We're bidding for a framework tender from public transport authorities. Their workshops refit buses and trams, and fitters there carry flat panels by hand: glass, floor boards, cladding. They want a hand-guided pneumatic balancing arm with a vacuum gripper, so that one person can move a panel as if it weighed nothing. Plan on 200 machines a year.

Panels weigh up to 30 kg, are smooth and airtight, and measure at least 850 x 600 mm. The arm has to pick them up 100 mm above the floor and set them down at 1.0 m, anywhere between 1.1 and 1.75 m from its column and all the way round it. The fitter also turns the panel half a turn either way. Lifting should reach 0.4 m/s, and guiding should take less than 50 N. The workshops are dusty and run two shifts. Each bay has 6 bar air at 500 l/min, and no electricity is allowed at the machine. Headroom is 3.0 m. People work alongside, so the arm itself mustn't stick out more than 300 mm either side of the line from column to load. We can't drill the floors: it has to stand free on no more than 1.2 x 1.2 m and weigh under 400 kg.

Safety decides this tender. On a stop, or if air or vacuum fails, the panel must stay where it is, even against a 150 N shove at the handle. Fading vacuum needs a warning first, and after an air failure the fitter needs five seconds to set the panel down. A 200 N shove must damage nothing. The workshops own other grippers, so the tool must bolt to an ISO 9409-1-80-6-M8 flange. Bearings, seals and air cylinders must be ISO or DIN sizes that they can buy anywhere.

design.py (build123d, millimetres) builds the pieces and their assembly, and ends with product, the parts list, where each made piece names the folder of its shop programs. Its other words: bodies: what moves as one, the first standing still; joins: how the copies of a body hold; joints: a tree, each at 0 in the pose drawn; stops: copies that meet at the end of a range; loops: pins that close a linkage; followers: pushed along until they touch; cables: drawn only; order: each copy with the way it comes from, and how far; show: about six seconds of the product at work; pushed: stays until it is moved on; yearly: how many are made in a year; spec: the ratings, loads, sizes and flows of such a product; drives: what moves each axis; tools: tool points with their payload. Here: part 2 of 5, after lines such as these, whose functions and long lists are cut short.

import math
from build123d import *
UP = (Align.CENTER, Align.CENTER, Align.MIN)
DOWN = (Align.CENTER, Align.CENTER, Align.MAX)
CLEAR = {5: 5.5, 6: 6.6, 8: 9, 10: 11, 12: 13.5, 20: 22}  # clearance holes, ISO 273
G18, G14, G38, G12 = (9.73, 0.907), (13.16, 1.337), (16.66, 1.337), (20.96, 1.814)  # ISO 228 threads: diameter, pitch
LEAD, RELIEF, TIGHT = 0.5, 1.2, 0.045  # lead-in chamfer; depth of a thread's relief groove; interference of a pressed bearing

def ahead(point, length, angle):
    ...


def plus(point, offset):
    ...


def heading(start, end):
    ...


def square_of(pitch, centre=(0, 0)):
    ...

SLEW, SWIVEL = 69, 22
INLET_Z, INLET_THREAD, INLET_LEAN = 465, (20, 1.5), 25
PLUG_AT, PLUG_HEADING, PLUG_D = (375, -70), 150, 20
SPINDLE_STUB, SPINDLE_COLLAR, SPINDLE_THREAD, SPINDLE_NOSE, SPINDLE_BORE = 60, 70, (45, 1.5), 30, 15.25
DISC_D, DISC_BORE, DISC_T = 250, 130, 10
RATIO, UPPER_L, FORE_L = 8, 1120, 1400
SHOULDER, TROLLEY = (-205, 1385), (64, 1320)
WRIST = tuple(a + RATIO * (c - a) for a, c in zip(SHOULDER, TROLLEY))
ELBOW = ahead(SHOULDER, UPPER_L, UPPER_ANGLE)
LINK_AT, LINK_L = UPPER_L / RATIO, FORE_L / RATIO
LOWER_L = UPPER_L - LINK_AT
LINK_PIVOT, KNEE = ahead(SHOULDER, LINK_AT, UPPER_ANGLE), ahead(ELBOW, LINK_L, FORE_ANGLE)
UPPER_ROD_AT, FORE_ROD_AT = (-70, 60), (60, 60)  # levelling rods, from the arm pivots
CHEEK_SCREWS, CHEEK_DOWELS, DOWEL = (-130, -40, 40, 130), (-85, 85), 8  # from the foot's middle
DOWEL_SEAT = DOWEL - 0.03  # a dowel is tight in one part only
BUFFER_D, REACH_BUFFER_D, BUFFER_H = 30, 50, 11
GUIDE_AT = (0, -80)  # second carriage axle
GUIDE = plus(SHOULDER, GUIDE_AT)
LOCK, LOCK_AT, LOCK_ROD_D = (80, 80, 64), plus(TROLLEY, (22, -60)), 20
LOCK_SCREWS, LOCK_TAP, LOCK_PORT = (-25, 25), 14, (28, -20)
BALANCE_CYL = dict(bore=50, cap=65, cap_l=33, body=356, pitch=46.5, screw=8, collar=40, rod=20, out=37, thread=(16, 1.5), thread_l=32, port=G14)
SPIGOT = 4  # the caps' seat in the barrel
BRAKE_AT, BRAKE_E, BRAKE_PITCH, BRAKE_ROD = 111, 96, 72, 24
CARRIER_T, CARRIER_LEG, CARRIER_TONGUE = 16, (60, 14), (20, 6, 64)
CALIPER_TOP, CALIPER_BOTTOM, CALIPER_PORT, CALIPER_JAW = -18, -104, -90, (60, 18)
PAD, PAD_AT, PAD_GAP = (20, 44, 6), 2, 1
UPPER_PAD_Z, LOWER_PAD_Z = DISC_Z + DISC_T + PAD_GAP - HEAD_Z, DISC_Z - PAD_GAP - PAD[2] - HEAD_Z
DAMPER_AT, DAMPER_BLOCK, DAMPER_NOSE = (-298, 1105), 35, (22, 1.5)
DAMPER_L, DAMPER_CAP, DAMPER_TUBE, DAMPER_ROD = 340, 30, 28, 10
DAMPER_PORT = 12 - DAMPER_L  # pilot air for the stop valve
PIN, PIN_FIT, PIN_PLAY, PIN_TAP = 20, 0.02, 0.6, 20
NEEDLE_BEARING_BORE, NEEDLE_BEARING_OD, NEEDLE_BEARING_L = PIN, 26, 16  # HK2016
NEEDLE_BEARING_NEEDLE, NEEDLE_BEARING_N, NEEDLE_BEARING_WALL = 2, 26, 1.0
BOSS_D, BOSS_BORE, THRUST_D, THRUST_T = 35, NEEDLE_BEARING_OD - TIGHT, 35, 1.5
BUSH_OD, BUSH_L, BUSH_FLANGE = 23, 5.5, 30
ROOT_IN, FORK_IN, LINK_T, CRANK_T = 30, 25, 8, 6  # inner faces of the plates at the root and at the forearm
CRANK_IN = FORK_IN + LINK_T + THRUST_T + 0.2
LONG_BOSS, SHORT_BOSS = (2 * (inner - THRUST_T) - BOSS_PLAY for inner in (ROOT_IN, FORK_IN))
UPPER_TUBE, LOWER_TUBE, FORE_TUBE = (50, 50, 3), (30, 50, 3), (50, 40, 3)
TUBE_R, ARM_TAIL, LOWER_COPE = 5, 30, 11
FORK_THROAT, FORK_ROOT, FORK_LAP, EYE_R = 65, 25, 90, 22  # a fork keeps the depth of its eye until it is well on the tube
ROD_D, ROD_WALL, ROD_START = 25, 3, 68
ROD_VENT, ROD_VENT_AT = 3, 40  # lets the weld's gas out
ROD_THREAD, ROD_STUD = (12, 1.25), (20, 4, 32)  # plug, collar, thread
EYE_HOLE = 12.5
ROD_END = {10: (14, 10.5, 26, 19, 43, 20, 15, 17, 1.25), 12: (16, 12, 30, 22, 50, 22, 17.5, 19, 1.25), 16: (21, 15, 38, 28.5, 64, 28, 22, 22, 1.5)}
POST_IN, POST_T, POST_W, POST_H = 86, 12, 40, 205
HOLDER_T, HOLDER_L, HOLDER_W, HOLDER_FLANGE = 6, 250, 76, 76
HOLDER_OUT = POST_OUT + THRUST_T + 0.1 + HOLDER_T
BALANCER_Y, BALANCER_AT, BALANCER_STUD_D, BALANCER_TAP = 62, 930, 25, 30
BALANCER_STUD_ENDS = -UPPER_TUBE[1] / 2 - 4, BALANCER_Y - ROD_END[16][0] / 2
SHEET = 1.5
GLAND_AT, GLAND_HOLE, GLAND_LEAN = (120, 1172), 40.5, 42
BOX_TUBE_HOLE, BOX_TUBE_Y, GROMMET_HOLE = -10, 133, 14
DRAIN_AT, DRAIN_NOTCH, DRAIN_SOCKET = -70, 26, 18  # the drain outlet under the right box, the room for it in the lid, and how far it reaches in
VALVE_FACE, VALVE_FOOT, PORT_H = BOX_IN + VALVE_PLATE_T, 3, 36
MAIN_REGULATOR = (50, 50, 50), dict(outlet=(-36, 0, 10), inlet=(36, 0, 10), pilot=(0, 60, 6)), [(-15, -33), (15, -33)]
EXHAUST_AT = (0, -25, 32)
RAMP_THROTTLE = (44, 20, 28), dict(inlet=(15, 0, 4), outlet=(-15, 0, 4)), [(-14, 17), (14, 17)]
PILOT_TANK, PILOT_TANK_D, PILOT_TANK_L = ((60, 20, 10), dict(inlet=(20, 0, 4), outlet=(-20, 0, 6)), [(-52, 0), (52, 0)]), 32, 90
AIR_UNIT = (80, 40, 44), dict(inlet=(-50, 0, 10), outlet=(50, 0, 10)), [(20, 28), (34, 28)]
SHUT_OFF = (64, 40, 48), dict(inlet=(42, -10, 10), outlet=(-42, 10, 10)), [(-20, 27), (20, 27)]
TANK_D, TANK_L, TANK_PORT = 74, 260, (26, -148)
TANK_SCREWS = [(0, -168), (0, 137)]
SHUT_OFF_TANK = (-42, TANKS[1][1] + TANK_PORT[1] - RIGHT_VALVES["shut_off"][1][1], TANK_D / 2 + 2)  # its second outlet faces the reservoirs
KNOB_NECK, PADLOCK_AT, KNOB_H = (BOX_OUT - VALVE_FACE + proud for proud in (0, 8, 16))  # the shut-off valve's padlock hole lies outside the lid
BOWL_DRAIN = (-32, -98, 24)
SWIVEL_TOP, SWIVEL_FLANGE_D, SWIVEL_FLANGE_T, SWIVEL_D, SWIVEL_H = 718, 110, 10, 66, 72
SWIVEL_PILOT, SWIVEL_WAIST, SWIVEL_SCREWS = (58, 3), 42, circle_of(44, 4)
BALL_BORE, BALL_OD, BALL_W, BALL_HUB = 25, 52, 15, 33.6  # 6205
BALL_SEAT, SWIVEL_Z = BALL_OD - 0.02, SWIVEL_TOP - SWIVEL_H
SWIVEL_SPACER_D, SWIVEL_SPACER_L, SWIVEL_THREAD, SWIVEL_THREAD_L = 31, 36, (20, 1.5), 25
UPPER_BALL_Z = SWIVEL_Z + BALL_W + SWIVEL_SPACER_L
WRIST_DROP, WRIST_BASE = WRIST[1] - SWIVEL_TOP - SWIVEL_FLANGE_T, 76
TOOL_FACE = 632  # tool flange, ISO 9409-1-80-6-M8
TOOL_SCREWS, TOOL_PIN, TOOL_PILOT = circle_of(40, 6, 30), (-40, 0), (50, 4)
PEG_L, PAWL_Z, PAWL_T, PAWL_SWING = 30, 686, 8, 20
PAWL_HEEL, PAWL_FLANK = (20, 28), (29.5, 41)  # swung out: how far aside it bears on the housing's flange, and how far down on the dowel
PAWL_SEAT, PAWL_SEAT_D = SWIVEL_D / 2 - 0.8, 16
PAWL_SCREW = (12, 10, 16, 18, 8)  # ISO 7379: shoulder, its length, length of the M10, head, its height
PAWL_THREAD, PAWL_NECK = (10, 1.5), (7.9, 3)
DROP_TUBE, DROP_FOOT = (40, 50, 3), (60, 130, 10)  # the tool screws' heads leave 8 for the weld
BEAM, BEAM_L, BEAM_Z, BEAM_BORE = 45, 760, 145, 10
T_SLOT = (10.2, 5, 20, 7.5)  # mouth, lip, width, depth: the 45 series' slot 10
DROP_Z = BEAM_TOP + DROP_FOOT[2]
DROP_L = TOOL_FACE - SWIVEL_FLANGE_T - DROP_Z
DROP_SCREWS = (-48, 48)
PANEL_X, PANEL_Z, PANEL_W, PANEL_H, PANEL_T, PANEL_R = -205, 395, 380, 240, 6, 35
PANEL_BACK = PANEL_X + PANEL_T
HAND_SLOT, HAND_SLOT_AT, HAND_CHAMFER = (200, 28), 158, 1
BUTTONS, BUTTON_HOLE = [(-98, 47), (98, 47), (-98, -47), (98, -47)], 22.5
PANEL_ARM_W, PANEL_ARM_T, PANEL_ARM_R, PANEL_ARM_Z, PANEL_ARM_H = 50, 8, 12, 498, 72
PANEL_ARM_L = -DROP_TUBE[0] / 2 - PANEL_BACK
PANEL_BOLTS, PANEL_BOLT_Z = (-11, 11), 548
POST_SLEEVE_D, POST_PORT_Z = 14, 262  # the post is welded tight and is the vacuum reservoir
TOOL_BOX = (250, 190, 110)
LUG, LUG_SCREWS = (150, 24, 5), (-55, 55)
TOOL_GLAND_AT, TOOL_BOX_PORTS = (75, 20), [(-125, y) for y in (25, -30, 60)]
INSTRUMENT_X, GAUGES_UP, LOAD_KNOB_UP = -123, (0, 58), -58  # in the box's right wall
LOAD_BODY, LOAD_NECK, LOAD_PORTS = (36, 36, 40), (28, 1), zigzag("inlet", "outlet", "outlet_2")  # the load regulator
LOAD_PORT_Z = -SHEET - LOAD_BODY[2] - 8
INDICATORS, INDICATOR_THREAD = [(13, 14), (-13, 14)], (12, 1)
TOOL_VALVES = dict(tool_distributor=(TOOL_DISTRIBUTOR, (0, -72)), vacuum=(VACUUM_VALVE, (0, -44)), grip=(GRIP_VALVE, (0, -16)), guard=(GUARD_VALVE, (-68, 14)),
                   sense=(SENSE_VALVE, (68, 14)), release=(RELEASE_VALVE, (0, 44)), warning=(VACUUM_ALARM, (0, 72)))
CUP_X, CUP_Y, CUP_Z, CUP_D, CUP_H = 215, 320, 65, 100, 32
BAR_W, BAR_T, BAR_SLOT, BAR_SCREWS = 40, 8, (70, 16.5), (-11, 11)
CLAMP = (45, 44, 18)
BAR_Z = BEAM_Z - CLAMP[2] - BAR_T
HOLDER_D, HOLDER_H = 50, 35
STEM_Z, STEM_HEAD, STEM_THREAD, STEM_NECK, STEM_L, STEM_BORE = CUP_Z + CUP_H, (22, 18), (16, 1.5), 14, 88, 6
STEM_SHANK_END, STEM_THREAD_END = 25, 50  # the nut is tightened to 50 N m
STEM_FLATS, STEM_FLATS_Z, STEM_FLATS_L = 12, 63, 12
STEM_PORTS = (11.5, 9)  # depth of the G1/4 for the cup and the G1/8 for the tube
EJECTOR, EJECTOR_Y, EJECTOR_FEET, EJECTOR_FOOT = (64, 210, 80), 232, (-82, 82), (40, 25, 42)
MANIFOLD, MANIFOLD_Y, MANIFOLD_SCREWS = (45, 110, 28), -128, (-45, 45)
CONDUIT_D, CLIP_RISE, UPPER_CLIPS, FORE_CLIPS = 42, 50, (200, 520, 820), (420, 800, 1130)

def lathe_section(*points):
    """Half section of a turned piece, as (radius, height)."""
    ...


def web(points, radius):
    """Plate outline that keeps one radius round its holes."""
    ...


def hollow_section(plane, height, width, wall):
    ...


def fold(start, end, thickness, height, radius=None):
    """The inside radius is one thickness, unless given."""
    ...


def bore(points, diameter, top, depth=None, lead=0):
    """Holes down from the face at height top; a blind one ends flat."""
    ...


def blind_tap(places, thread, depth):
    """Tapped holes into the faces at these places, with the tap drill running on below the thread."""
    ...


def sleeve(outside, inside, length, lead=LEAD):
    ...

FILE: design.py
def make_balancer_post():
    with BuildPart() as part:
        with BuildSketch():
            with Locations((0, (POST_H + GUIDE_AT[1]) / 2)):
                SlotCenterToCenter(POST_H - GUIDE_AT[1], POST_W, rotation=90)
        extrude(amount=POST_T)
        bore([GUIDE_AT, (0, 0), (0, POST_H)], PIN, POST_T, lead=LEAD)
    return part.part


def make_balancer_holder():
    bend, half = HOLDER_L - 2 * HOLDER_T, HOLDER_W / 2
    with BuildPart() as part:
        with BuildSketch():
            Circle(EYE_R)
            Polygon((0, -EYE_R), (60, -half), (bend, -half), (bend, half), (60, half), (0, EYE_R), align=None)
        extrude(amount=HOLDER_T)
        fold((bend, -half), (bend, half), HOLDER_T, HOLDER_FLANGE)
        bore([(0, 0)], BUSH_OD, HOLDER_T, lead=LEAD)
        with BuildSketch(Plane.YZ.offset(HOLDER_L)):
            with Locations((0, HOLDER_OUT - BALANCER_Y)):
                Circle(BALANCE_CYL["collar"] / 2 + 0.3)
                with Locations(square_of(BALANCE_CYL["pitch"])):
                    Circle(CLEAR[8] / 2)
        extrude(amount=-HOLDER_T, mode=Mode.SUBTRACT)
    return part.part


def make_balancer_stud():
    length = BALANCER_STUD_ENDS[1] - BALANCER_STUD_ENDS[0]
    skin = BALANCER_STUD_D / 2 - 0.1
    with BuildPart() as part:
        revolve(lathe_section((0, 0), (skin - 1, 0), (skin, 1), (skin, length - 2), (skin - 2, length), (0, length)), Axis.Z)
        blind_tap([Pos(0, 0, length)], (16, 2), BALANCER_TAP)
    return part.part


# Arms

def arm(section, start, end, bosses):
    with BuildPart() as part:
        extrude(hollow_section(Plane.YZ.offset(start), *section), amount=end - start)
        bore([(x, 0) for x in bosses], BOSS_D + 0.2, section[1])
    return part.part


def make_upper_arm():
    with BuildPart() as part:
        add(arm(UPPER_TUBE, -ARM_TAIL, UPPER_L - FORK_THROAT, (0, LINK_AT)))
        bore([(BALANCER_AT, 0)], BALANCER_STUD_D, UPPER_TUBE[1])
    return part.part


def make_lower_arm():
    return arm(LOWER_TUBE, LOWER_COPE, LOWER_L - FORK_THROAT, (0,))


def make_forearm():
    return arm(FORE_TUBE, -ARM_TAIL, FORE_L + ARM_TAIL, (0, LINK_L, FORE_L))


def make_long_boss():
    return sleeve(BOSS_D, BOSS_BORE, LONG_BOSS)


def make_short_boss():
    return sleeve(BOSS_D, BOSS_BORE, SHORT_BOSS)


def fork_plate(tube_height):
    half, root, end = tube_height / 2 - TUBE_R - 1, -FORK_THROAT - FORK_ROOT, -FORK_THROAT - FORK_LAP
    with BuildPart() as part:
        with BuildSketch() as outline:
            Polygon((0, EYE_R), (root, EYE_R), (end, half), (end, -half), (root, -EYE_R), (0, -EYE_R), align=None)
            fillet(outline.vertices().group_by(Axis.X)[0], 6)
            Circle(EYE_R)
        extrude(amount=LINK_T)
        bore([(0, 0)], PIN, LINK_T, lead=LEAD)
    return part.part


def make_upper_fork():
    return fork_plate(UPPER_TUBE[0])


def make_lower_fork():
    return fork_plate(LOWER_TUBE[0])


def make_link():
    with BuildPart() as part:
        with BuildSketch():
            with Locations((LINK_L / 2, 0)):
                SlotCenterToCenter(LINK_L, 2 * EYE_R)
        extrude(amount=LINK_T)
        bore([(0, 0), (LINK_L, 0)], PIN, LINK_T, lead=LEAD)
    return part.part


def make_crank():
    with BuildPart() as part:
        extrude(web([(0, 0), FORE_ROD_AT, UPPER_ROD_AT], EYE_R - 2), amount=CRANK_T)
        bore([(0, 0)], BUSH_OD, CRANK_T, lead=LEAD)
        bore([UPPER_ROD_AT, FORE_ROD_AT], EYE_HOLE, CRANK_T)
    return part.part


def vented_rod(centres):
    with BuildPart() as part:
        add(sleeve(ROD_D, ROD_D - 2 * ROD_WALL, centres - 2 * ROD_START, 0))
        with Locations(Location((0, 0, ROD_VENT_AT), (90, 0, 0))):
            Cylinder(ROD_VENT / 2, ROD_D, align=UP, mode=Mode.SUBTRACT)
    return part.part


def make_upper_levelling_rod():
    return vented_rod(UPPER_L)


def make_forearm_levelling_rod():
    return vented_rod(FORE_L)


def make_rod_stud():
    plug, collar, thread = ROD_D / 2 - ROD_WALL - 0.15, ROD_D / 2, ROD_THREAD[0] / 2
    base, neck, tip = -ROD_STUD[0], ROD_STUD[1], ROD_STUD[1] + ROD_STUD[2]
    with BuildPart() as part:
        revolve(lathe_section((0, base), (plug - 1, base), (plug, base + 1), (plug, 0), (collar, 0), (collar, neck), (thread - 1, neck), (thread - 1, neck + 3),
                              (thread, neck + 3), (thread, tip - 1), (thread - 1, tip), (0, tip)), Axis.Z)
    return part.part


def eye_spacer(inner, eye):
    return sleeve(eye + 6, eye + 0.5, inner - ROD_END[eye][0] / 2, 0.3)


def make_carriage_spacer():
    return eye_spacer(ROOT_IN, 12)


def make_damper_spacer():
    return eye_spacer(ROOT_IN, 10)


def make_crank_spacer():
    return eye_spacer(CRANK_IN, 12)


def make_wrist_spacer():
    return eye_spacer(FORK_IN, 12)


# Wrist and swivel

def make_wrist_plate():
    half = WRIST_BASE / 2
    with BuildPart() as part:
        with BuildSketch() as outline:
            Polygon((-half, -WRIST_DROP), (half, -WRIST_DROP), (half, -10), plus(FORE_ROD_AT, (32, 5)), plus(FORE_ROD_AT, (-2, 32)), (-26, 14), align=None)
            fillet(outline.vertices().filter_by(lambda corner: corner.Y > 1 - WRIST_DROP), 16)
        extrude(amount=LINK_T)
        bore([(0, 0)], PIN, LINK_T, lead=LEAD)
        bore([FORE_ROD_AT], EYE_HOLE, LINK_T)
    return part.part


def make_wrist_flange():
    with BuildPart() as part:
        Cylinder(SWIVEL_FLANGE_D / 2, SWIVEL_FLANGE_T, align=UP)
        bore([(0, 0)], SWIVEL_PILOT[0] + 0.4, SWIVEL_FLANGE_T)
        bore(SWIVEL_SCREWS, CLEAR[8], SWIVEL_FLANGE_T)
    return part.part


def make_swivel_housing():
    skin, rim, pilot, seat, waist = SWIVEL_D / 2, SWIVEL_FLANGE_D / 2, SWIVEL_PILOT[0] / 2, BALL_SEAT / 2, SWIVEL_WAIST / 2
    face, under, top, shoulder = SWIVEL_H, SWIVEL_H - SWIVEL_FLANGE_T, SWIVEL_H + SWIVEL_PILOT[1], UPPER_BALL_Z - SWIVEL_Z
    with BuildPart() as part:
        revolve(lathe_section((seat + LEAD, 0), (skin - 1, 0), (skin, 1), (skin, under), (rim - 1, under), (rim, under + 1), (rim, face - 1), (rim - 1, face), (pilot, face),
                              (pilot, top - LEAD), (pilot - LEAD, top), (seat + LEAD, top), (seat, top - LEAD), (seat, shoulder), (waist, shoulder), (waist, BALL_W + 0.3),
                              (seat, BALL_W + 0.3), (seat, LEAD)), Axis.Z)
        bore(SWIVEL_SCREWS, 8, face, SWIVEL_FLANGE_T)
        with Locations(Location((PAWL_SEAT, 0, PAWL_Z - SWIVEL_Z), (0, 90, 0))):
            Cylinder(PAWL_SEAT_D / 2, 3, align=UP, mode=Mode.SUBTRACT)
            Cylinder(PAWL_THREAD[0] / 2, PAWL_SEAT, align=DOWN, mode=Mode.SUBTRACT)
    return part.part


def make_stop_pawl():
    headroom = SWIVEL_TOP - SWIVEL_FLANGE_T - PAWL_Z
    swung = [(aside, headroom) for aside in PAWL_HEEL], [(-DOWEL / 2, -down) for down in PAWL_FLANK]
    half = [ahead((0, 0), math.hypot(*point), heading((0, 0), point) + way * PAWL_SWING) for points, way in zip(swung, (-1, 1)) for point in points]
    half.insert(2, plus(half[1], (0, -8)))
    with BuildPart() as part:
        with BuildSketch():
            Polygon(*[(-x, y) for x, y in half], *half[::-1], align=None)
        extrude(amount=PAWL_T)
        bore([(0, 0)], PAWL_SCREW[0] + 0.1, PAWL_T, lead=LEAD)
    return part.part


def make_swivel_shaft():
    rim, pilot, seat, thread, flange = SWIVEL_FLANGE_D / 2, TOOL_PILOT[0] / 2, BALL_BORE / 2, SWIVEL_THREAD[0] / 2, SWIVEL_FLANGE_T
    shoulder, end = SWIVEL_Z - TOOL_FACE, UPPER_BALL_Z + BALL_W - 1 - TOOL_FACE
    tip = end + SWIVEL_THREAD_L
    with BuildPart() as part:
        revolve(lathe_section((0, TOOL_PILOT[1] + 1), (pilot, TOOL_PILOT[1] + 1), (pilot, LEAD), (pilot + LEAD, 0), (rim - 1, 0), (rim, 1), (rim, flange - 1), (rim - 1, flange),
                              (16, flange), (16, shoulder), (seat, shoulder), (seat, end - LEAD), (seat - LEAD, end), (thread - RELIEF, end), (thread - RELIEF, end + 3),
                              (thread, end + 3), (thread, tip - 1), (thread - 1, tip), (0, tip)), Axis.Z)
        bore(TOOL_SCREWS, 8, flange)
        bore([TOOL_PIN], DOWEL_SEAT, flange)
    return part.part


def make_swivel_spacer():
    return sleeve(SWIVEL_SPACER_D, BALL_BORE + 0.2, SWIVEL_SPACER_L)


# Tool

def make_post_flange():
    rim, pilot, face = SWIVEL_FLANGE_D / 2, TOOL_PILOT[0] / 2 - 0.03, SWIVEL_FLANGE_T
    top = face + TOOL_PILOT[1]
    with BuildPart() as part:
        revolve(lathe_section((0, 0), (rim - 1, 0), (rim, 1), (rim, face - 1), (rim - 1, face), (pilot, face), (pilot, top - LEAD), (pilot - LEAD, top), (0, top)), Axis.Z)
        bore(TOOL_SCREWS, CLEAR[8], face)
        bore([TOOL_PIN], DOWEL + 0.2, face)
    return part.part


def make_drop_post():
    with BuildPart() as part:
        extrude(hollow_section(Plane.XY, *DROP_TUBE), amount=DROP_L)
        with Locations([Location((0, y, PANEL_BOLT_Z - DROP_Z), (0, 90, 0)) for y in PANEL_BOLTS]):
            Cylinder(POST_SLEEVE_D / 2 + 0.1, DROP_TUBE[0], mode=Mode.SUBTRACT)
        with Locations(Location((0, 0, POST_PORT_Z - DROP_Z), (90, 0, 0))):
            Cylinder(G18[0] / 2, DROP_TUBE[1], align=UP, mode=Mode.SUBTRACT)  # G1/8 vacuum port
    return part.part


def make_post_sleeve():
    return sleeve(POST_SLEEVE_D, CLEAR[8], DROP_TUBE[0], 0)


def make_post_foot():
    with BuildPart() as part:
        with BuildSketch():
            RectangleRounded(*DROP_FOOT[:2], 6)
        extrude(amount=DROP_FOOT[2])
        bore([(0, y) for y in DROP_SCREWS], CLEAR[8], DROP_FOOT[2])
    return part.part


def make_handle_panel():
    with BuildPart() as part:
        with BuildSketch():
            RectangleRounded(PANEL_W, PANEL_H, PANEL_R)
            with Locations((-HAND_SLOT_AT, 0), (HAND_SLOT_AT, 0)):
                SlotOverall(*HAND_SLOT, rotation=90, mode=Mode.SUBTRACT)
        extrude(amount=PANEL_T)
        chamfer(part.edges().filter_by(Plane.XY), HAND_CHAMFER)
        bore(BUTTONS, BUTTON_HOLE, PANEL_T)
        bore(INDICATORS, INDICATOR_THREAD[0], PANEL_T)
    return part.part


def make_panel_arm():
    bend, half = PANEL_ARM_L - PANEL_ARM_R - PANEL_ARM_T, PANEL_ARM_W / 2
    with BuildPart() as part:
        Box(bend, PANEL_ARM_W, PANEL_ARM_T, align=(Align.MIN, Align.CENTER, Align.MIN))
        fold((bend, -half), (bend, half), PANEL_ARM_T, PANEL_ARM_H, PANEL_ARM_R)
        with Locations([Location((PANEL_ARM_L, y, PANEL_BOLT_Z - PANEL_ARM_Z), (0, 90, 0)) for y in PANEL_BOLTS]):
            Cylinder(CLEAR[8] / 2, PANEL_ARM_T, align=DOWN, mode=Mode.SUBTRACT)
    return part.part


def make_box_lug():
    with BuildPart() as part:
        Box(*LUG, align=UP)
        bore([(x, 0) for x in LUG_SCREWS], 5, LUG[2])
    return part.part


def make_tool_box():
    x, y, depth = TOOL_BOX[0] / 2 - 2 * SHEET, TOOL_BOX[1] / 2 - 2 * SHEET, TOOL_BOX[2]
    rear = PANEL_BACK + depth
    with BuildPart() as part:
        Box(2 * x, 2 * y, SHEET, align=UP)
        for start, end in (((1 - x, -y), (x - 1, -y)), ((x, 1 - y), (x, y - 1)), ((x - 1, y), (1 - x, y)), ((-x, y - 1), (-x, 1 - y))):
            fold(start, end, SHEET, depth)
        bore([(-TOOL_GLAND_AT[0], TOOL_GLAND_AT[1])], GLAND_HOLE, SHEET)
        bore([TOOL_VALVES["warning"][1]], GROMMET_HOLE, SHEET)  # lets the whistle and the valves' exhaust out
        with Locations([Location((-across, -TOOL_BOX[1] / 2, rear - along), (90, 0, 0)) for along, across in TOOL_BOX_PORTS]):
            Cylinder(GROMMET_HOLE / 2, 10, mode=Mode.SUBTRACT)
        for up, hole in [(up, GLAND_HOLE) for up in GAUGES_UP] + [(LOAD_KNOB_UP, LOAD_NECK[0] + 0.5)]:
            with Locations(Location((TOOL_BOX[0] / 2, up, rear - INSTRUMENT_X), (0, 90, 0))):
                Cylinder(hole / 2, 10, mode=Mode.SUBTRACT)
        with Locations([Location((0, z, depth - LUG[1] / 2), (0, 90, 0)) for z in LUG_SCREWS]):
            Cylinder(CLEAR[5] / 2 + 0.5, 2 * TOOL_BOX[0], mode=Mode.SUBTRACT)
    return part.part


def beam_outline():
    mouth, lip, width, depth = T_SLOT
    face = BEAM / 2
    side = [(face, 1.5 - face), (face, -mouth / 2), (face - lip, -mouth / 2), (face - lip, -width / 2), (face - lip - 5.5, -width / 2), (face - lip - depth - 2, -mouth / 2)]
    side += [(x, -y) for x, y in side[::-1]]
    return [point for turned in (side, [(-y, x) for x, y in side], [(-x, -y) for x, y in side], [(y, -x) for x, y in side]) for point in turned]


def make_beam():
    with BuildPart() as part:
        with BuildSketch():
            Polygon(*beam_outline(), align=None)
            Circle(BEAM_BORE / 2, mode=Mode.SUBTRACT)
        extrude(amount=BEAM_L)
    return part.part


def make_cross_bar():
    with BuildPart() as part:
        with BuildSketch():
            SlotCenterToCenter(2 * CUP_X, BAR_W)
            with Locations([(way * (CUP_X - BAR_SLOT[0] / 2), 0) for way in (1, -1)]):
                SlotCenterToCenter(*BAR_SLOT, mode=Mode.SUBTRACT)
        extrude(amount=BAR_T)
        bore([(0, y) for y in BAR_SCREWS], CLEAR[8], BAR_T)
    return part.part


def make_bar_clamp():
    with BuildPart() as part:
        Box(*CLAMP, align=UP)
        bore([(0, y) for y in BAR_SCREWS], CLEAR[8], CLAMP[2])
    return part.part


def make_ejector_foot():
    with BuildPart() as part:
        Box(*EJECTOR_FOOT, align=UP)
        bore([(0, 0)], CLEAR[8], EJECTOR_FOOT[2])
    return part.part


def make_cup_holder():
    skin, hole, room, seat = HOLDER_D / 2, STEM_THREAD[0] / 2 + 0.25, STEM_HEAD[0] / 2 + 1.5, STEM_Z + STEM_HEAD[1] - BAR_Z + HOLDER_H
    with BuildPart() as part:
        revolve(lathe_section((room, 0), (skin - 1, 0), (skin, 1), (skin, HOLDER_H - 10), (skin - 6, HOLDER_H), (hole, HOLDER_H), (hole, seat), (room, seat)), Axis.Z)
    return part.part


def make_cup_stem():
    head, thread, neck, hole, seat = STEM_HEAD[0] / 2, STEM_THREAD[0] / 2, STEM_NECK / 2, STEM_BORE / 2, STEM_HEAD[1]
    with BuildPart() as part:
        revolve(lathe_section((hole, 0), (head - LEAD, 0), (head, LEAD), (head, seat), (thread, seat), (thread, STEM_SHANK_END), (thread - RELIEF, STEM_SHANK_END),
                              (thread - RELIEF, STEM_SHANK_END + 3), (thread, STEM_SHANK_END + 3), (thread, STEM_THREAD_END - 1), (neck, STEM_THREAD_END),
                              (neck, STEM_L - LEAD), (neck - LEAD, STEM_L), (hole, STEM_L)), Axis.Z)
        with Locations([(0, way * (STEM_FLATS + STEM_NECK) / 2, STEM_FLATS_Z) for way in (1, -1)]):
            Box(STEM_NECK, STEM_NECK, STEM_FLATS_L, mode=Mode.SUBTRACT)  # a spanner holds the stem while the cup or the nut is tightened
        blind_tap([Rot(180, 0, 0)], G14, STEM_PORTS[0])
        blind_tap([Pos(0, 0, STEM_L)], G18, STEM_PORTS[1])
    return part.part


# Bought parts: fasteners

ACROSS_FLATS = {5: 8, 6: 10, 8: 13, 10: 16, 12: 18, 16: 24, 20: 30, 27: 41, 28: 32, 40: 46}


def hexagon(across_flats, height=0):
    with BuildSketch(Plane.XY.offset(height)) as outline:
        RegularPolygon(across_flats / 2, 6, major_radius=False)
    return outline.sketch


def make_cap_screw(d, length):
    head, key = {5: (8.5, 4), 6: (10, 5), 8: (13, 6), 10: (16, 8), 12: (18, 10), 16: (24, 14)}[d]
    with BuildPart() as part:
        Cylinder(head / 2, d, align=UP)
        chamfer(part.edges().sort_by(Axis.Z)[-1], d / 12)
        Cylinder(d / 2, length, align=DOWN)
        extrude(hexagon(key, d), amount=-0.55 * d, mode=Mode.SUBTRACT)
    return part.part


def make_button_screw(d, length):
    head, height, key = {5: (9.5, 2.75, 3), 6: (10.5, 3.3, 4)}[d]
    with BuildPart() as part:
        revolve(lathe_section((0, -length), (d / 2, -length), (d / 2, 0), (head / 2, 0), (head / 2, 0.15 * height), (0.42 * head, 0.5 * height), (0.25 * head, height), (0, height)), Axis.Z)
        extrude(hexagon(key, height), amount=-0.6 * height, mode=Mode.SUBTRACT)
    return part.part


def make_hex_bolt(d, length):
    with BuildPart() as part:
        extrude(hexagon(ACROSS_FLATS[d]), amount={8: 5.3, 10: 6.4, 12: 7.5}[d])
        Cylinder(d / 2, length, align=DOWN)
    return part.part


def make_shoulder_screw():
    shoulder, length, thread, head, height = PAWL_SCREW
    crest, neck, relief = PAWL_THREAD[0] / 2, PAWL_NECK[0] / 2, PAWL_NECK[1]
    with BuildPart() as part:
        revolve(lathe_section((0, -thread), (crest, -thread), (crest, -relief), (neck, -relief), (neck, 0), (shoulder / 2, 0), (shoulder / 2, length), (head / 2, length),
                              (head / 2, length + height - 0.6), (head / 2 - 0.6, length + height), (0, length + height)), Axis.Z)
        extrude(hexagon(6, length + height), amount=-4.9, mode=Mode.SUBTRACT)
    return part.part


def make_nut(d, height):
    with BuildPart() as part:
        extrude(hexagon(ACROSS_FLATS[d]), amount=height)
        bore([(0, 0)], d, height)
    return part.part


def make_rod(d, length, align=UP):
    with BuildPart() as part:
        Cylinder(d / 2, length, align=align)
        chamfer(part.edges().filter_by(GeomType.CIRCLE), d / 16)
    return part.part


def make_weld_stud():
    with BuildPart() as part:
        Cylinder(2.5, 12, align=UP)
    return part.part


def make_slot_nut():
    mouth, lip, width, depth = T_SLOT
    with BuildPart() as part:
        with Locations((0, 0, -lip)):
            Box(width - 1, 20, 5, align=DOWN)
            Box(mouth - 0.4, 20, lip - 1, align=UP)
        bore([(0, 0)], 8, 0)
    return part.part


def make_slew_nut():
    with BuildPart() as part:
        add(sleeve(65, SPINDLE_THREAD[0], 10, 0))
        with PolarLocations(32.5, 4):
            Box(5, 6, 10, align=UP, mode=Mode.SUBTRACT)
    return part.part


# Bought parts: bearings, seals and buffers

def make_taper_cup(size):
    skin, (small, large) = size["outside"] / 2, size["race"]
    with BuildPart() as part:
        revolve(lathe_section((small / 2, 0), (skin - 1, 0), (skin, 1), (skin, size["cup"]), (large / 2, size["cup"])), Axis.Z)
    return part.part


def make_taper_cone(size):
    hole, back, top, cup, (small, large) = size["bore"] / 2, size["back"] / 2, size["width"], size["cup"], size["race"]
    front, rollers = top - size["cone"], (small + (large - small) * 3 / cup) / 2 - 0.08
    with BuildPart() as part:
        revolve(lathe_section((hole, front), (hole + 5, front), (hole + 5, 3), (rollers, 3), (large / 2 - 0.08, cup), (back, cup + 2), (back, top),
                              (hole + size["corner"], top), (hole, top - size["corner"])), Axis.Z)
    return part.part


def make_shaft_seal(shaft, outside, width):
    skin, lip = outside / 2, shaft / 2
    with BuildPart() as part:
        revolve(lathe_section((lip + 1, 0), (skin, 0), (skin, width), (skin - 2, width), (skin - 2, 2), (lip + 3, 2), (lip + 3, 0.8 * width), (lip + 1, 0.8 * width),
                              (lip, 0.65 * width), (lip + 1, 0.3 * width)), Axis.Z)
    return part.part


def make_grease_nipple():
    with BuildPart() as part:
        revolve(lathe_section((0, -5.5), (2.4, -5.5), (3, -4.9), (3, 3), (2.45, 4.4), (2.45, 5.8), (3.25, 6.8), (3.25, 7.9), (1.6, 10.5), (0, 10.5)), Axis.Z)
        with BuildSketch():
            RegularPolygon(3.5, 6, major_radius=False, rotation=30)
        extrude(amount=3)
        bore([(0, 0)], 2, 10.5, 0.5)
        with Locations((0, 0, 9.6)):
            Sphere(0.9)  # the ball that closes it
        bore([(0, 0)], 2.5, 3)
    return part.part


def make_needle_bearing_cup():
    with BuildPart() as cup:
        Cylinder(NEEDLE_BEARING_OD / 2, NEEDLE_BEARING_L)
        fillet(cup.edges().filter_by(GeomType.CIRCLE), 0.8 * NEEDLE_BEARING_WALL)  # drawn and rolled over
        Cylinder(NEEDLE_BEARING_OD / 2 - NEEDLE_BEARING_WALL, NEEDLE_BEARING_L - 2 * NEEDLE_BEARING_WALL, mode=Mode.SUBTRACT)
        Cylinder(NEEDLE_BEARING_BORE / 2 + 0.2 * NEEDLE_BEARING_NEEDLE, NEEDLE_BEARING_L, mode=Mode.SUBTRACT)  # the lips keep the cage in
    return Pos(0, 0, NEEDLE_BEARING_L / 2) * cup.part


def make_needle_bearing_needles():
    middle, room = (NEEDLE_BEARING_BORE + NEEDLE_BEARING_NEEDLE) / 2, NEEDLE_BEARING_L - 2 * NEEDLE_BEARING_WALL
    with BuildPart() as needles:
        Cylinder(middle + 0.25 * NEEDLE_BEARING_NEEDLE, room - 0.2)  # the cage
        Cylinder(middle - 0.2 * NEEDLE_BEARING_NEEDLE, room, mode=Mode.SUBTRACT)
        with PolarLocations(middle, NEEDLE_BEARING_N):
            Cylinder(NEEDLE_BEARING_NEEDLE / 2 - 0.01, room - 0.4 * NEEDLE_BEARING_NEEDLE - 0.6)
    return Pos(0, 0, NEEDLE_BEARING_L / 2) * needles.part


def make_flanged_bush():
    hole = PIN / 2 + 0.02
    with BuildPart() as part:
        revolve(lathe_section((hole, -BUSH_L), (BUSH_OD / 2, -BUSH_L), (BUSH_OD / 2, 0), (BUSH_FLANGE / 2, 0), (BUSH_FLANGE / 2, THRUST_T), (hole, THRUST_T)), Axis.Z)
    return part.part


def make_ball_ring(hub, outside, width):
    """Outer ring of a sealed ball bearing, with its seals set back."""
    with BuildPart() as part:
        revolve(lathe_section((hub / 2 + 0.05, 0.3), (outside / 2 - 4, 0.3), (outside / 2 - 4, 0), (outside / 2, 0), (outside / 2, width), (outside / 2 - 4, width),
                              (outside / 2 - 4, width - 0.3), (hub / 2 + 0.05, width - 0.3)), Axis.Z)
    return part.part


def make_rod_end_eye(d):
    _, width, eye, ball, length, depth, shank, flats, _ = ROD_END[d]
    with BuildPart() as part:
        Cylinder(eye / 2, width)
        chamfer(part.edges().filter_by(GeomType.CIRCLE), 1)
        with BuildSketch(Plane.YZ.offset(length)):
            Circle(shank / 2)
        extrude(amount=eye / 2 - 1 - length)
        with BuildSketch(Plane.YZ.offset(length)):
            RegularPolygon(flats / 2 + 0.1, 6, major_radius=False)
        extrude(amount=-6.5)
        with BuildSketch(Plane.YZ.offset(length)):
            Circle(d / 2)
        extrude(amount=-depth, mode=Mode.SUBTRACT)
        Sphere(ball / 2 + 0.03, mode=Mode.SUBTRACT)
    return part.part


def make_rod_end_ball(d):
    width, ball = ROD_END[d][0], ROD_END[d][3]
    with BuildPart() as part:
        Sphere(ball / 2)
        Box(ball, ball, width, mode=Mode.INTERSECT)
        bore([(0, 0)], d + 0.04, width)
    return part.part


def make_buffer(diameter):
    with BuildPart() as part:
        add(sleeve(diameter, CLEAR[6], BUFFER_H))
        bore([(0, 0)], 12, BUFFER_H, 7)
    return part.part


def make_grommet(hole, sheet, inside):
    neck, lip, rim = hole / 2, hole / 2 + 1, hole / 2 + 2.5
    with BuildPart() as part:
        revolve(lathe_section((inside / 2, 2), (inside / 2, -sheet - 3), (neck - 0.5, -sheet - 3), (lip, -sheet), (neck, -sheet), (neck, 0), (rim, 0), (rim, 2)), Axis.Z)
    return part.part


def make_tube_plug(height, width, wall):
    with BuildPart() as part:
        with BuildSketch():
            RectangleRounded(height, width, TUBE_R)
        extrude(amount=3)
        with BuildSketch():
            RectangleRounded(height - 2 * wall + 0.08, width - 2 * wall + 0.08, TUBE_R - wall + 0.04)
            Rectangle(height - 2 * wall - 4, width - 2 * wall - 4, mode=Mode.SUBTRACT)
        extrude(amount=-10)
    return part.part


def make_beam_cap():
    with BuildPart() as part:
        with BuildSketch():
            RectangleRounded(BEAM, BEAM, 3)
        extrude(amount=4)
        Cylinder(BEAM_BORE / 2 + 0.04, 12, align=DOWN)
    return part.part


def make_conduit_clip():
    with BuildPart() as part:
        with BuildSketch():
            Circle(ROD_D / 2 + 3)
            with Locations((0, CLIP_RISE)):
                Circle(CONDUIT_D / 2 + 3.5)
            Rectangle(10, CLIP_RISE + CONDUIT_D / 2 + 14, align=(Align.CENTER, Align.MIN))
            Circle(ROD_D / 2, mode=Mode.SUBTRACT)
            with Locations((0, CLIP_RISE)):
                Circle(CONDUIT_D / 2 + 1, mode=Mode.SUBTRACT)
        extrude(amount=6, both=True)
    return part.part


# Bought parts: cylinders. The front face lies on z = 0, the rod points up and the ports face +x, the damper's +y.

def cylinder_cap(size, front):
    half, length = size["cap"] / 2, size["cap_l"]
    top = 0 if front else length - size["body"]
    with BuildPart() as part:
        with BuildSketch(Plane.XY.offset(top)):
            RectangleRounded(size["cap"], size["cap"], size["cap"] / 14)
        extrude(amount=-length)
        chamfer(part.edges().filter_by(Plane.XY), 1.5)
        with Locations((0, 0, -length if front else top)):
            Cylinder(size["bore"] / 2, 2 * SPIGOT)
        face = Pos() if front else Location((0, 0, -size["body"]), (180, 0, 0))
        with Locations(face):
            Cylinder(size["collar"] / 2 - 0.05, 0.6 * size["out"] if front else 4, align=UP)
        with Locations([face * Pos(*at) for at in square_of(size["pitch"])]):
            Cylinder(size["screw"] / 2, 20, align=DOWN, mode=Mode.SUBTRACT)
        with Locations(Location((half, 0, top - length / 2), (0, 90, 0))):
            Cylinder(size["port"][0] / 2, 14, align=DOWN, mode=Mode.SUBTRACT)
        if front:
            bore([(0, 0)], size["rod"] + 0.1, size["out"])
    return part.part


def cylinder_barrel(size):
    with BuildPart() as part:
        with BuildSketch(Plane.XY.offset(-size["cap_l"])):
            Circle(size["bore"] / 2 + size["bore"] / 32 + 1)
            for turn in (45, 135):
                SlotCenterToCenter(size["pitch"] * math.sqrt(2), 1.9 * size["screw"], rotation=turn)  # lobes over the tie rods
            Circle(size["bore"] / 2, mode=Mode.SUBTRACT)
        extrude(amount=2 * size["cap_l"] - size["body"])
    return part.part


def cylinder_rod(size):
    """Piston and rod, with the rod's shoulder at z = 0."""
    rod, thread, piston = size["rod"] / 2, size["thread"][0] / 2, size["bore"] / 2 - 0.05
    end = size["cap_l"] + SPIGOT + 1 - size["body"] - size["out"]
    crown = end + size["cap_l"] - SPIGOT
    with BuildPart() as part:
        revolve(lathe_section((0, end), (piston, end), (piston, crown), (rod, crown), (rod, 0), (thread, 0), (thread, size["thread_l"]), (0, size["thread_l"])), Axis.Z)
    return part.part


def make_damper_body():
    cap, tube, nose, hole = DAMPER_CAP / 2, DAMPER_TUBE / 2, DAMPER_NOSE[0] / 2, DAMPER_ROD / 2 + 0.05
    with BuildPart() as part:
        revolve(lathe_section((0, -DAMPER_L), (cap, -DAMPER_L), (cap, 24 - DAMPER_L), (tube, 24 - DAMPER_L), (tube, -24), (cap, -24), (cap, 0), (nose, 0), (nose, 22), (hole, 22),
                              (hole, -24), (12.5, -24), (12.5, 24 - DAMPER_L), (0, 24 - DAMPER_L)), Axis.Z)
        with Locations((0, 0, -DAMPER_L)):
            Box(16, 20, 28, align=DOWN)
        with Locations(Location((0, 0, -DAMPER_L - 16), (0, 90, 0))):
            Cylinder(4, 20, mode=Mode.SUBTRACT)
        with Locations(Location((0, cap, DAMPER_PORT), (-90, 0, 0))):
            Cylinder(G18[0] / 2, 9, align=DOWN, mode=Mode.SUBTRACT)
        with Locations(Location((0, -cap, DAMPER_PORT), (90, 0, 0))):
            Cylinder(4, 4)  # this button opens the stop valve by hand
    return part.part


def make_damper_rod():
    end = 24 - DAMPER_L - 27
    with BuildPart() as part:
        revolve(lathe_section((0, end), (12.45, end), (12.45, end + 10), (DAMPER_ROD / 2, end + 10), (DAMPER_ROD / 2, 22), (0, 22)), Axis.Z)
    return part.part

# Bought parts: brakes; their springs and wedges are left out

def make_caliper_carrier():
    inner = BRAKE_E / 2 + 0.2
    with BuildPart() as part:
        with BuildSketch():
            RectangleRounded(BRAKE_E, 2 * (inner + CARRIER_LEG[1]), 8)
        extrude(amount=-CARRIER_T)
        with Locations([(0, way * (inner + CARRIER_LEG[1] / 2), 0) for way in (1, -1)]):
            Box(*CARRIER_LEG, -CALIPER_BOTTOM, align=DOWN)
        with Locations([(0, way * (inner - CARRIER_TONGUE[1] / 2), CALIPER_BOTTOM) for way in (1, -1)]):
            Box(*CARRIER_TONGUE, align=UP)  # the body floats on these
        bore(square_of(BRAKE_PITCH), 10, 0, CARRIER_T)
    return part.part


def make_caliper_body():
    throat, front, toe = DISC_D / 2 + 3 - BRAKE_AT, BRAKE_E / 2, PAD_AT - PAD[0] / 2
    sole = LOWER_PAD_Z - CALIPER_JAW[1]
    with BuildPart() as part:
        with BuildSketch(Plane.XY.offset(CALIPER_BOTTOM)):
            RectangleRounded(BRAKE_E, BRAKE_E, 8)
        extrude(amount=CALIPER_TOP - CALIPER_BOTTOM)
        with BuildSketch(Plane.XZ):
            Polygon((throat, CALIPER_BOTTOM), (throat, LOWER_PAD_Z), (toe, LOWER_PAD_Z), (toe, sole + 8), (toe + 12, sole), (front - 12, sole), (front, sole + 12),
                    (front, CALIPER_BOTTOM), align=None)
        extrude(amount=CALIPER_JAW[0] / 2, both=True)
        with Locations([(0, way * BRAKE_E / 2, CALIPER_BOTTOM) for way in (1, -1)]):
            Box(CARRIER_TONGUE[0] + 0.1, 2 * CARRIER_TONGUE[1] - 0.3, CARRIER_TONGUE[2], align=UP, mode=Mode.SUBTRACT)
        bore([(PAD_AT, 0)], BRAKE_ROD + 0.1, CALIPER_BOTTOM + 40, 40)
        with Locations(Location((front, 0, CALIPER_PORT), (0, 90, 0))):
            Cylinder(G18[0] / 2, 9, align=DOWN, mode=Mode.SUBTRACT)
    return part.part


def make_caliper_piston():
    back = UPPER_PAD_Z + PAD[2]
    with BuildPart() as part:
        with Locations((PAD_AT, 0, back)):
            Box(*PAD[:2], 8, align=UP)
            Cylinder(BRAKE_ROD / 2, CALIPER_BOTTOM + 40 - back, align=UP)
    return part.part


def make_brake_pad():
    with BuildPart() as part:
        Box(*PAD, align=UP)
        fillet(part.edges().filter_by(Axis.Z), 3)
    return part.part


def make_reach_lock():
    with BuildPart() as part:
        Box(*LOCK)
        chamfer(part.edges().filter_by(Axis.X), 4)
        with Locations(Rot(0, 90, 0)):
            Cylinder(LOCK_ROD_D / 2 + 0.03, LOCK[0], mode=Mode.SUBTRACT)
        with Locations([Location((x, way * LOCK[1] / 2, 0), (-90 * way, 0, 0)) for x in LOCK_SCREWS for way in (1, -1)]):
            Cylinder(4, LOCK_TAP, align=DOWN, mode=Mode.SUBTRACT)
        with Locations((*LOCK_PORT, -LOCK[2] / 2)):
            Cylinder(G18[0] / 2, 9, align=UP, mode=Mode.SUBTRACT)
    return part.part


# Bought parts: fittings and valves; their spools and seals are left out

ELBOW_RISE, ELBOW_REACH, FITTING_H = 15, 23, 20


def push_in(places, tube, length):
    """Push-in sockets whose mouths lie at these places."""
    with Locations(places):
        Cylinder(tube / 2 + 3, length, align=DOWN)
        Cylinder(tube / 2 + 0.2, min(length - 1, 12), align=DOWN, mode=Mode.SUBTRACT)


def make_straight_fitting(thread, tube):
    with BuildPart() as part:
        extrude(hexagon(max(tube + 7, math.ceil(thread[0]) + 3)), amount=8)
        Cylinder(thread[0] / 2, 7, align=DOWN)
        push_in([Pos(0, 0, FITTING_H)], tube, FITTING_H - 8)
        bore([(0, 0)], tube - 3, FITTING_H)
    return part.part


def make_elbow_fitting(thread, tube):
    with BuildPart() as part:
        extrude(hexagon(math.ceil(thread[0]) + 4), amount=5)
        Cylinder(thread[0] / 2, 7, align=DOWN)
        Cylinder(tube / 2 + 3.5, ELBOW_RISE + tube / 2 + 3.5, align=UP)
        push_in([Location((ELBOW_REACH, 0, ELBOW_RISE), (0, 90, 0))], tube, ELBOW_REACH)
    return part.part


def make_air_inlet():
    with BuildPart() as part:
        extrude(hexagon(24), amount=7)
        Cylinder(INLET_THREAD[0] / 2, 10, align=DOWN)
        Cylinder(11, 34, align=UP)
        fillet(part.edges().sort_by(Axis.Z)[-1], 8)
        push_in([Location((42, 0, 20), (0, 90, 0))], 12, 42)
        push_in([Location((0, 0, -20), (180, 0, 0))], 10, 14)
    return part.part


def make_drain_outlet():
    with BuildPart() as part:
        extrude(hexagon(21), amount=6)
        Cylinder(G14[0] / 2, 7, align=DOWN)
        Cylinder(10, 30, align=UP)
        fillet(part.edges().sort_by(Axis.Z)[-1], 7)
        push_in([Pos(0, 0, 17) * Rot(0, 45, 0) * Pos(0, 0, 34)], 8, 34)
        push_in([Location((0, 0, -DRAIN_SOCKET), (180, 0, 0))], 4, 13)
    return part.part


def make_hose_plug():
    with BuildPart() as part:
        revolve(lathe_section((6.2, 0), (PLUG_D / 2, 0), (PLUG_D / 2, -28), (6, -28), (6, -34), (4.8, -35), (4.8, -38), (6, -39), (6, -42), (5, -43), (5, -48), (3.6, -48),
                              (3.6, -14), (6.2, -14)), Axis.Z)
    return part.part


def make_silencer(thread):
    with BuildPart() as part:
        extrude(hexagon(math.ceil(thread[0]) + 3), amount=5)
        Cylinder(thread[0] / 2, 8, align=DOWN)
        Cone(thread[0] / 2, 0.35 * thread[0], 1.4 * thread[0], align=UP)
    return part.part


BLOCKER_PORTS = dict(inlet=(0, 20, 10), pilot=(-6, 36, 4), tap=(6, 36, 4))  # the tap is on the cylinder's side: aside, from the cylinder's face, tube
BLOCKER_D, BLEED_AT = 28, 20


def make_blocking_valve():
    with BuildPart() as part:
        Cylinder(BLOCKER_D / 2, 46, align=UP)
        Cylinder(G12[0] / 2, 11, align=DOWN)
        for aside, height, tube in BLOCKER_PORTS.values():
            push_in([Location((-21, aside, height), (0, -90, 0))], tube, 14)
        with Locations(Location((0, -BLOCKER_D / 2, BLEED_AT), (90, 0, 0))):
            Cylinder(7, 6, align=DOWN)
            Cylinder(G18[0] / 2, 9, align=DOWN, mode=Mode.SUBTRACT)  # a second tap, for the bleed valve
    return part.part


def make_bleed_valve():
    with BuildPart() as part:
        extrude(hexagon(14), amount=18)
        Cylinder(G18[0] / 2, 7, align=DOWN)
        Cylinder(5, 26, align=UP)
        fillet(part.edges().sort_by(Axis.Z)[-1], 1.5)
    return part.part


def make_union_rotor():
    with BuildPart() as part:
        extrude(hexagon(22), amount=14)
        Cylinder(G38[0] / 2, 11, align=DOWN)
        Cylinder(8, 40, align=UP)
        with Locations((0, 0, 20)):
            Cylinder(13, 8, align=UP)
        bore([(0, 0)], 9, 40)
    return part.part


UNION_PORT = (-32, 0, 48)


def make_union_body():
    with BuildPart() as part:
        revolve(lathe_section((8.05, 14.1), (18, 14.1), (18, 60), (16, 62), (0, 62), (0, 55), (8.05, 55), (8.05, 28.05), (13.05, 28.05), (13.05, 19.95), (8.05, 19.95)), Axis.Z)
        push_in([Location(UNION_PORT, (0, -90, 0))], 10, 18)
        with Locations(Location(UNION_PORT, (0, -90, 0))):
            Cylinder(4, -UNION_PORT[0], align=DOWN, mode=Mode.SUBTRACT)
    return part.part


def valve(kind):
    """Valve body on its mounting foot, with push-in ports that face away from the plate."""
    size, ports, screws = kind
    xs, ys = [x for x, _ in screws], [y for _, y in screws] + [0]
    with BuildPart() as part:
        with Locations(((min(xs) + max(xs)) / 2, (min(ys) + max(ys)) / 2)):
            Box(max(xs) - min(xs) + 12, max(ys) - min(ys) + 12, VALVE_FOOT, align=UP)
        Box(*size, align=UP)
        for x, y, tube in ports.values():
            with Locations((x / 2, y / 2, 16)):
                Box(abs(x) + 12, abs(y) + 12, 12)
            push_in([Pos(x, y, PORT_H)], tube, PORT_H - 12)
        bore(screws, CLEAR[5], VALVE_FOOT)
    return part.part


def make_regulator(kind, bonnet, length):
    with BuildPart() as part:
        add(valve(kind))
        with Locations(Location((0, kind[0][1] / 2, kind[0][2] / 2), (-90, 0, 0))):
            Cylinder(bonnet / 2, length, align=UP)
    return part.part


def make_main_regulator():
    with BuildPart() as part:
        add(make_regulator(MAIN_REGULATOR, 40, 26))
        with Locations(Location(EXHAUST_AT, (90, 0, 0))):
            Cylinder(G14[0] / 2, 12, align=DOWN, mode=Mode.SUBTRACT)
    return part.part


def make_air_unit():
    with BuildPart() as part:
        add(valve(AIR_UNIT))
        with Locations([Location((x, -20, 24), (90, 0, 0)) for x in (-20, 20)]):
            Cylinder(18, 72, align=UP)  # filter and mist separator bowls
            Cylinder(6, 84, align=UP)
        push_in([Location(BOWL_DRAIN, (0, -90, 0))], 4, 12)
        with Locations(Location((-20, 20, 24), (-90, 0, 0))):
            Cylinder(14, 36, align=UP)  # setting knob
    return part.part


def make_shut_off_valve():
    with BuildPart() as part:
        add(valve(SHUT_OFF))
        push_in([Location(SHUT_OFF_TANK, (0, -90, 0))], 10, 14)
        Cylinder(18, KNOB_NECK, align=UP)
        Box(32, 8, KNOB_H, align=UP)
        with Locations(Location((0, 0, PADLOCK_AT), (90, 0, 0))):
            Cylinder(4, 8, mode=Mode.SUBTRACT)  # for a padlock
    return part.part


def make_alarm(kind):
    with BuildPart() as part:
        add(valve(kind))
        Cylinder(6, PORT_H + 10, align=UP)
        bore([(0, 0)], 8, PORT_H + 10, 15)  # the whistle
    return part.part


def make_ramp_throttle():
    with BuildPart() as part:
        add(valve(RAMP_THROTTLE))
        Cylinder(6, PORT_H + 10, align=UP)  # its needle's knob
    return part.part


def make_pilot_reservoir():
    with BuildPart() as part:
        with Locations(Location((0, 0, PILOT_TANK_D / 2 + 1), (0, 90, 0))):
            Cylinder(PILOT_TANK_D / 2, PILOT_TANK_L)
        fillet(part.edges().filter_by(GeomType.CIRCLE), 5)
        add(valve(PILOT_TANK))
        for x, y, tube in PILOT_TANK[1].values():
            bore([(x, y)], tube + 0.4, PORT_H, 11)
    return part.part


def make_reservoir():
    axis = TANK_D / 2 + 2
    with BuildPart() as part:
        with Locations(Location((0, 0, axis), (90, 0, 0))):
            Cylinder(TANK_D / 2, TANK_L)
            fillet(part.edges().filter_by(GeomType.CIRCLE), 20)
            Cylinder(TANK_D / 2 - 2, TANK_L - 40, mode=Mode.SUBTRACT)
            Cylinder(10, 10 - TANK_PORT[1], align=UP)
        with Locations((0, (TANK_SCREWS[0][1] + TANK_SCREWS[1][1]) / 2)):
            Box(20, TANK_SCREWS[1][1] - TANK_SCREWS[0][1] + 14, VALVE_FOOT, align=UP)
        push_in([Location((way * TANK_PORT[0], TANK_PORT[1], axis), (0, 90 * way, 0)) for way in (1, -1)], 10, TANK_PORT[0])
        bore(TANK_SCREWS, CLEAR[5], VALVE_FOOT)
    return part.part


GLAND_RISE, GLAND_REACH = 36, 52


def make_conduit_gland():
    with BuildPart() as part:
        Cylinder(20, 10, align=DOWN)
        Cylinder(26, GLAND_RISE, align=UP)
        with Locations((0, 0, GLAND_RISE)):
            Sphere(25.5)
        with Locations(Location((GLAND_REACH, 0, GLAND_RISE), (0, 90, 0))):
            Cylinder(25, GLAND_REACH, align=DOWN)
            Cylinder(CONDUIT_D / 2 + 0.5, 22, align=DOWN, mode=Mode.SUBTRACT)
            Cylinder(16, GLAND_REACH + 10, align=DOWN, mode=Mode.SUBTRACT)
        bore([(0, 0)], 34, GLAND_RISE)
    return part.part


SWEEP_STRAIGHT, SWEEP_R = 68, 70


def make_conduit_bend():
    with BuildPart() as part:
        with BuildSketch(Plane.XY.offset(SWEEP_STRAIGHT)):
            Circle(CONDUIT_D / 2 + 2)
            Circle(CONDUIT_D / 2 + 0.2, mode=Mode.SUBTRACT)
        revolve(axis=Axis((SWEEP_R, 0, SWEEP_STRAIGHT), (0, 1, 0)), revolution_arc=90)
        Cylinder(CONDUIT_D / 2 + 2, SWEEP_STRAIGHT, align=UP)
        Cylinder(26, 18, align=UP)
        Cylinder(20, 10, align=DOWN)
        bore([(0, 0)], 34, SWEEP_STRAIGHT)
    return part.part


# Bought parts: tool

def make_button_bezel():
    with BuildPart() as part:
        revolve(lathe_section((0, -18), (11, -18), (11, 0), (15, 0), (15, 11), (13.5, 13), (11.5, 13), (11.5, 6), (0, 6)), Axis.Z)
    return part.part


def make_button_cap():
    with BuildPart() as part:
        with BuildSketch(Plane.XY.offset(6)):
            Circle(11.4)
        extrude(amount=16)
        fillet(part.edges().sort_by(Axis.Z)[-1], 2)
    return part.part


BUTTON_PORTS, STOP_PORTS = ([(20, y, 22) for y in row] for row in ((-7, 7), (-10.5, 0, 10.5)))


def make_button_valve(ports):
    with BuildPart() as part:
        Box(30, 32, 46, align=UP)
        Cylinder(11, 14, align=UP, mode=Mode.SUBTRACT)
        push_in([Location(at, (0, 90, 0)) for at in ports], 4, 10)
    return part.part


def make_stop_button():
    with BuildPart() as part:
        revolve(lathe_section((0, 6), (11.4, 6), (11.4, 22), (15, 24), (15, 31), (10, 34), (0, 35)), Axis.Z)
    return part.part


def make_load_regulator():
    with BuildPart() as part:
        Cylinder(12.5, 34, align=UP)  # setting knob
        chamfer(part.edges().sort_by(Axis.Z)[-1], 2)
        with Locations((0, 0, -SHEET)):
            Cylinder(LOAD_NECK[0] / 2, 10, align=UP)
            Box(*LOAD_BODY, align=DOWN)
        push_in([Location((x, y, LOAD_PORT_Z), (180, 0, 0)) for x, y, _ in LOAD_PORTS.values()], 4, 13)
    return part.part


def make_panel_instrument(thread, bezel, height):
    with BuildPart() as part:
        Cylinder(bezel / 2, height, align=UP)
        chamfer(part.edges().sort_by(Axis.Z)[-1], 1.5)
        Cylinder(thread / 2, 18, align=DOWN)
        push_in([Location((0, 0, -26), (180, 0, 0))], 4, 10)
    return part.part


EJECTOR_PORTS = dict(inlet=((-EJECTOR[0] / 2 - 8, -88, 24), 8), blow_off=((-EJECTOR[0] / 2 - 8, -88, 42), 4), vacuum=((EJECTOR[0] / 2 + 8, -60, 40), 10))


def make_ejector():
    with BuildPart() as part:
        Box(*EJECTOR, align=UP)
        chamfer(part.edges().filter_by(Axis.Y), 4)
        with Locations([(0, y, EJECTOR[2] / 2) for y in (10 - EJECTOR[1] / 2, EJECTOR[1] / 2 - 10)]):
            Box(EJECTOR[0] + 1, 1, EJECTOR[2] + 1, mode=Mode.SUBTRACT)  # seams of the end covers
            Box(EJECTOR[0] - 6, 1, EJECTOR[2] - 6)
        bore([(0, y) for y in EJECTOR_FEET], CLEAR[8], EJECTOR[2])
        bore([(0, y) for y in EJECTOR_FEET], 15, EJECTOR[2], EJECTOR[2] - 26)
        for at, tube in EJECTOR_PORTS.values():
            push_in([Location(at, (0, math.copysign(90, at[0]), 0))], tube, 14)
    return part.part


MANIFOLD_PORTS = [((0, 15, 36), (0, 0, 1), 8), ((0, -15, 36), (0, 0, 1), 8), ((-30, 26, 16), (-1, 0, 0), 8), ((-30, -26, 16), (-1, 0, 0), 8),
                  ((-30, 0, 16), (-1, 0, 0), 6), ((30, 20, 16), (1, 0, 0), 10), ((0, 30, 36), (0, 0, 1), 8)]


def make_manifold():
    with BuildPart() as part:
        Box(*MANIFOLD, align=UP)
        bore([(0, y) for y in MANIFOLD_SCREWS], CLEAR[8], MANIFOLD[2])
        for at, way, tube in MANIFOLD_PORTS:
            push_in([Plane(at, z_dir=way).location], tube, 13)
    return part.part


def make_cup_spigot():
    with BuildPart() as part:
        extrude(hexagon(17), amount=-6)
        Cylinder(G14[0] / 2, 9.5, align=UP)
        Cylinder(6, 16, align=DOWN)
        bore([(0, 0)], STEM_BORE, 10)
    return part.part


def make_suction_cup():
    rim, lip = CUP_D / 2, -CUP_H
    with BuildPart() as part:
        revolve(lathe_section((6, -6), (11, -6), (11, -14), (27, -14), (36, lip + 13), (rim, lip + 1.5), (rim, lip), (33, lip + 8), (6, lip + 8)), Axis.Z)
    return part.part


# Places. In the head's frame x is forward along the arm and y to the left.

HEAD = Rot(0, 0, SLEW)
TOOL = HEAD * Pos(WRIST[0], 0, 0) * Rot(0, 0, SWIVEL)
OVER = Rot(180, 0, 0)
SIDES = (1, -1)


def side(point, y, angle=0):
    """In the plane of the arm at y; the piece's z runs to the right."""
    return HEAD * Pos(point[0], y, point[1]) * Rot(90, 0, 0) * Rot(0, 0, angle)


def facing(point, y, way):
    """The piece's z runs to the left (1) or right (-1), and its y up."""
    return side(point, y) * Rot(0, 90 + 90 * way, 0)


def axial(point, y, angle):
    """The piece's z runs along a link."""
    return side(point, y, angle) * Rot(0, 90, 0)


def pair(point, inner, thickness, angle=0):
    return [side(point, inner + thickness, angle), side(point, -inner, angle)]


def aimed(frame, origin, z_dir, x_dir=None):
    return frame * Plane(origin, x_dir=x_dir, z_dir=z_dir).location


BOSSES = [(SHOULDER, ROOT_IN), (LINK_PIVOT, ROOT_IN), (TROLLEY, ROOT_IN), (ELBOW, FORK_IN), (KNEE, FORK_IN), (WRIST, FORK_IN)]
NEEDLE_PLACES = [facing(at, way * (inner - THRUST_T - 1), -way) for at, inner in BOSSES for way in SIDES]
AXLES = [SHOULDER, GUIDE, TROLLEY]
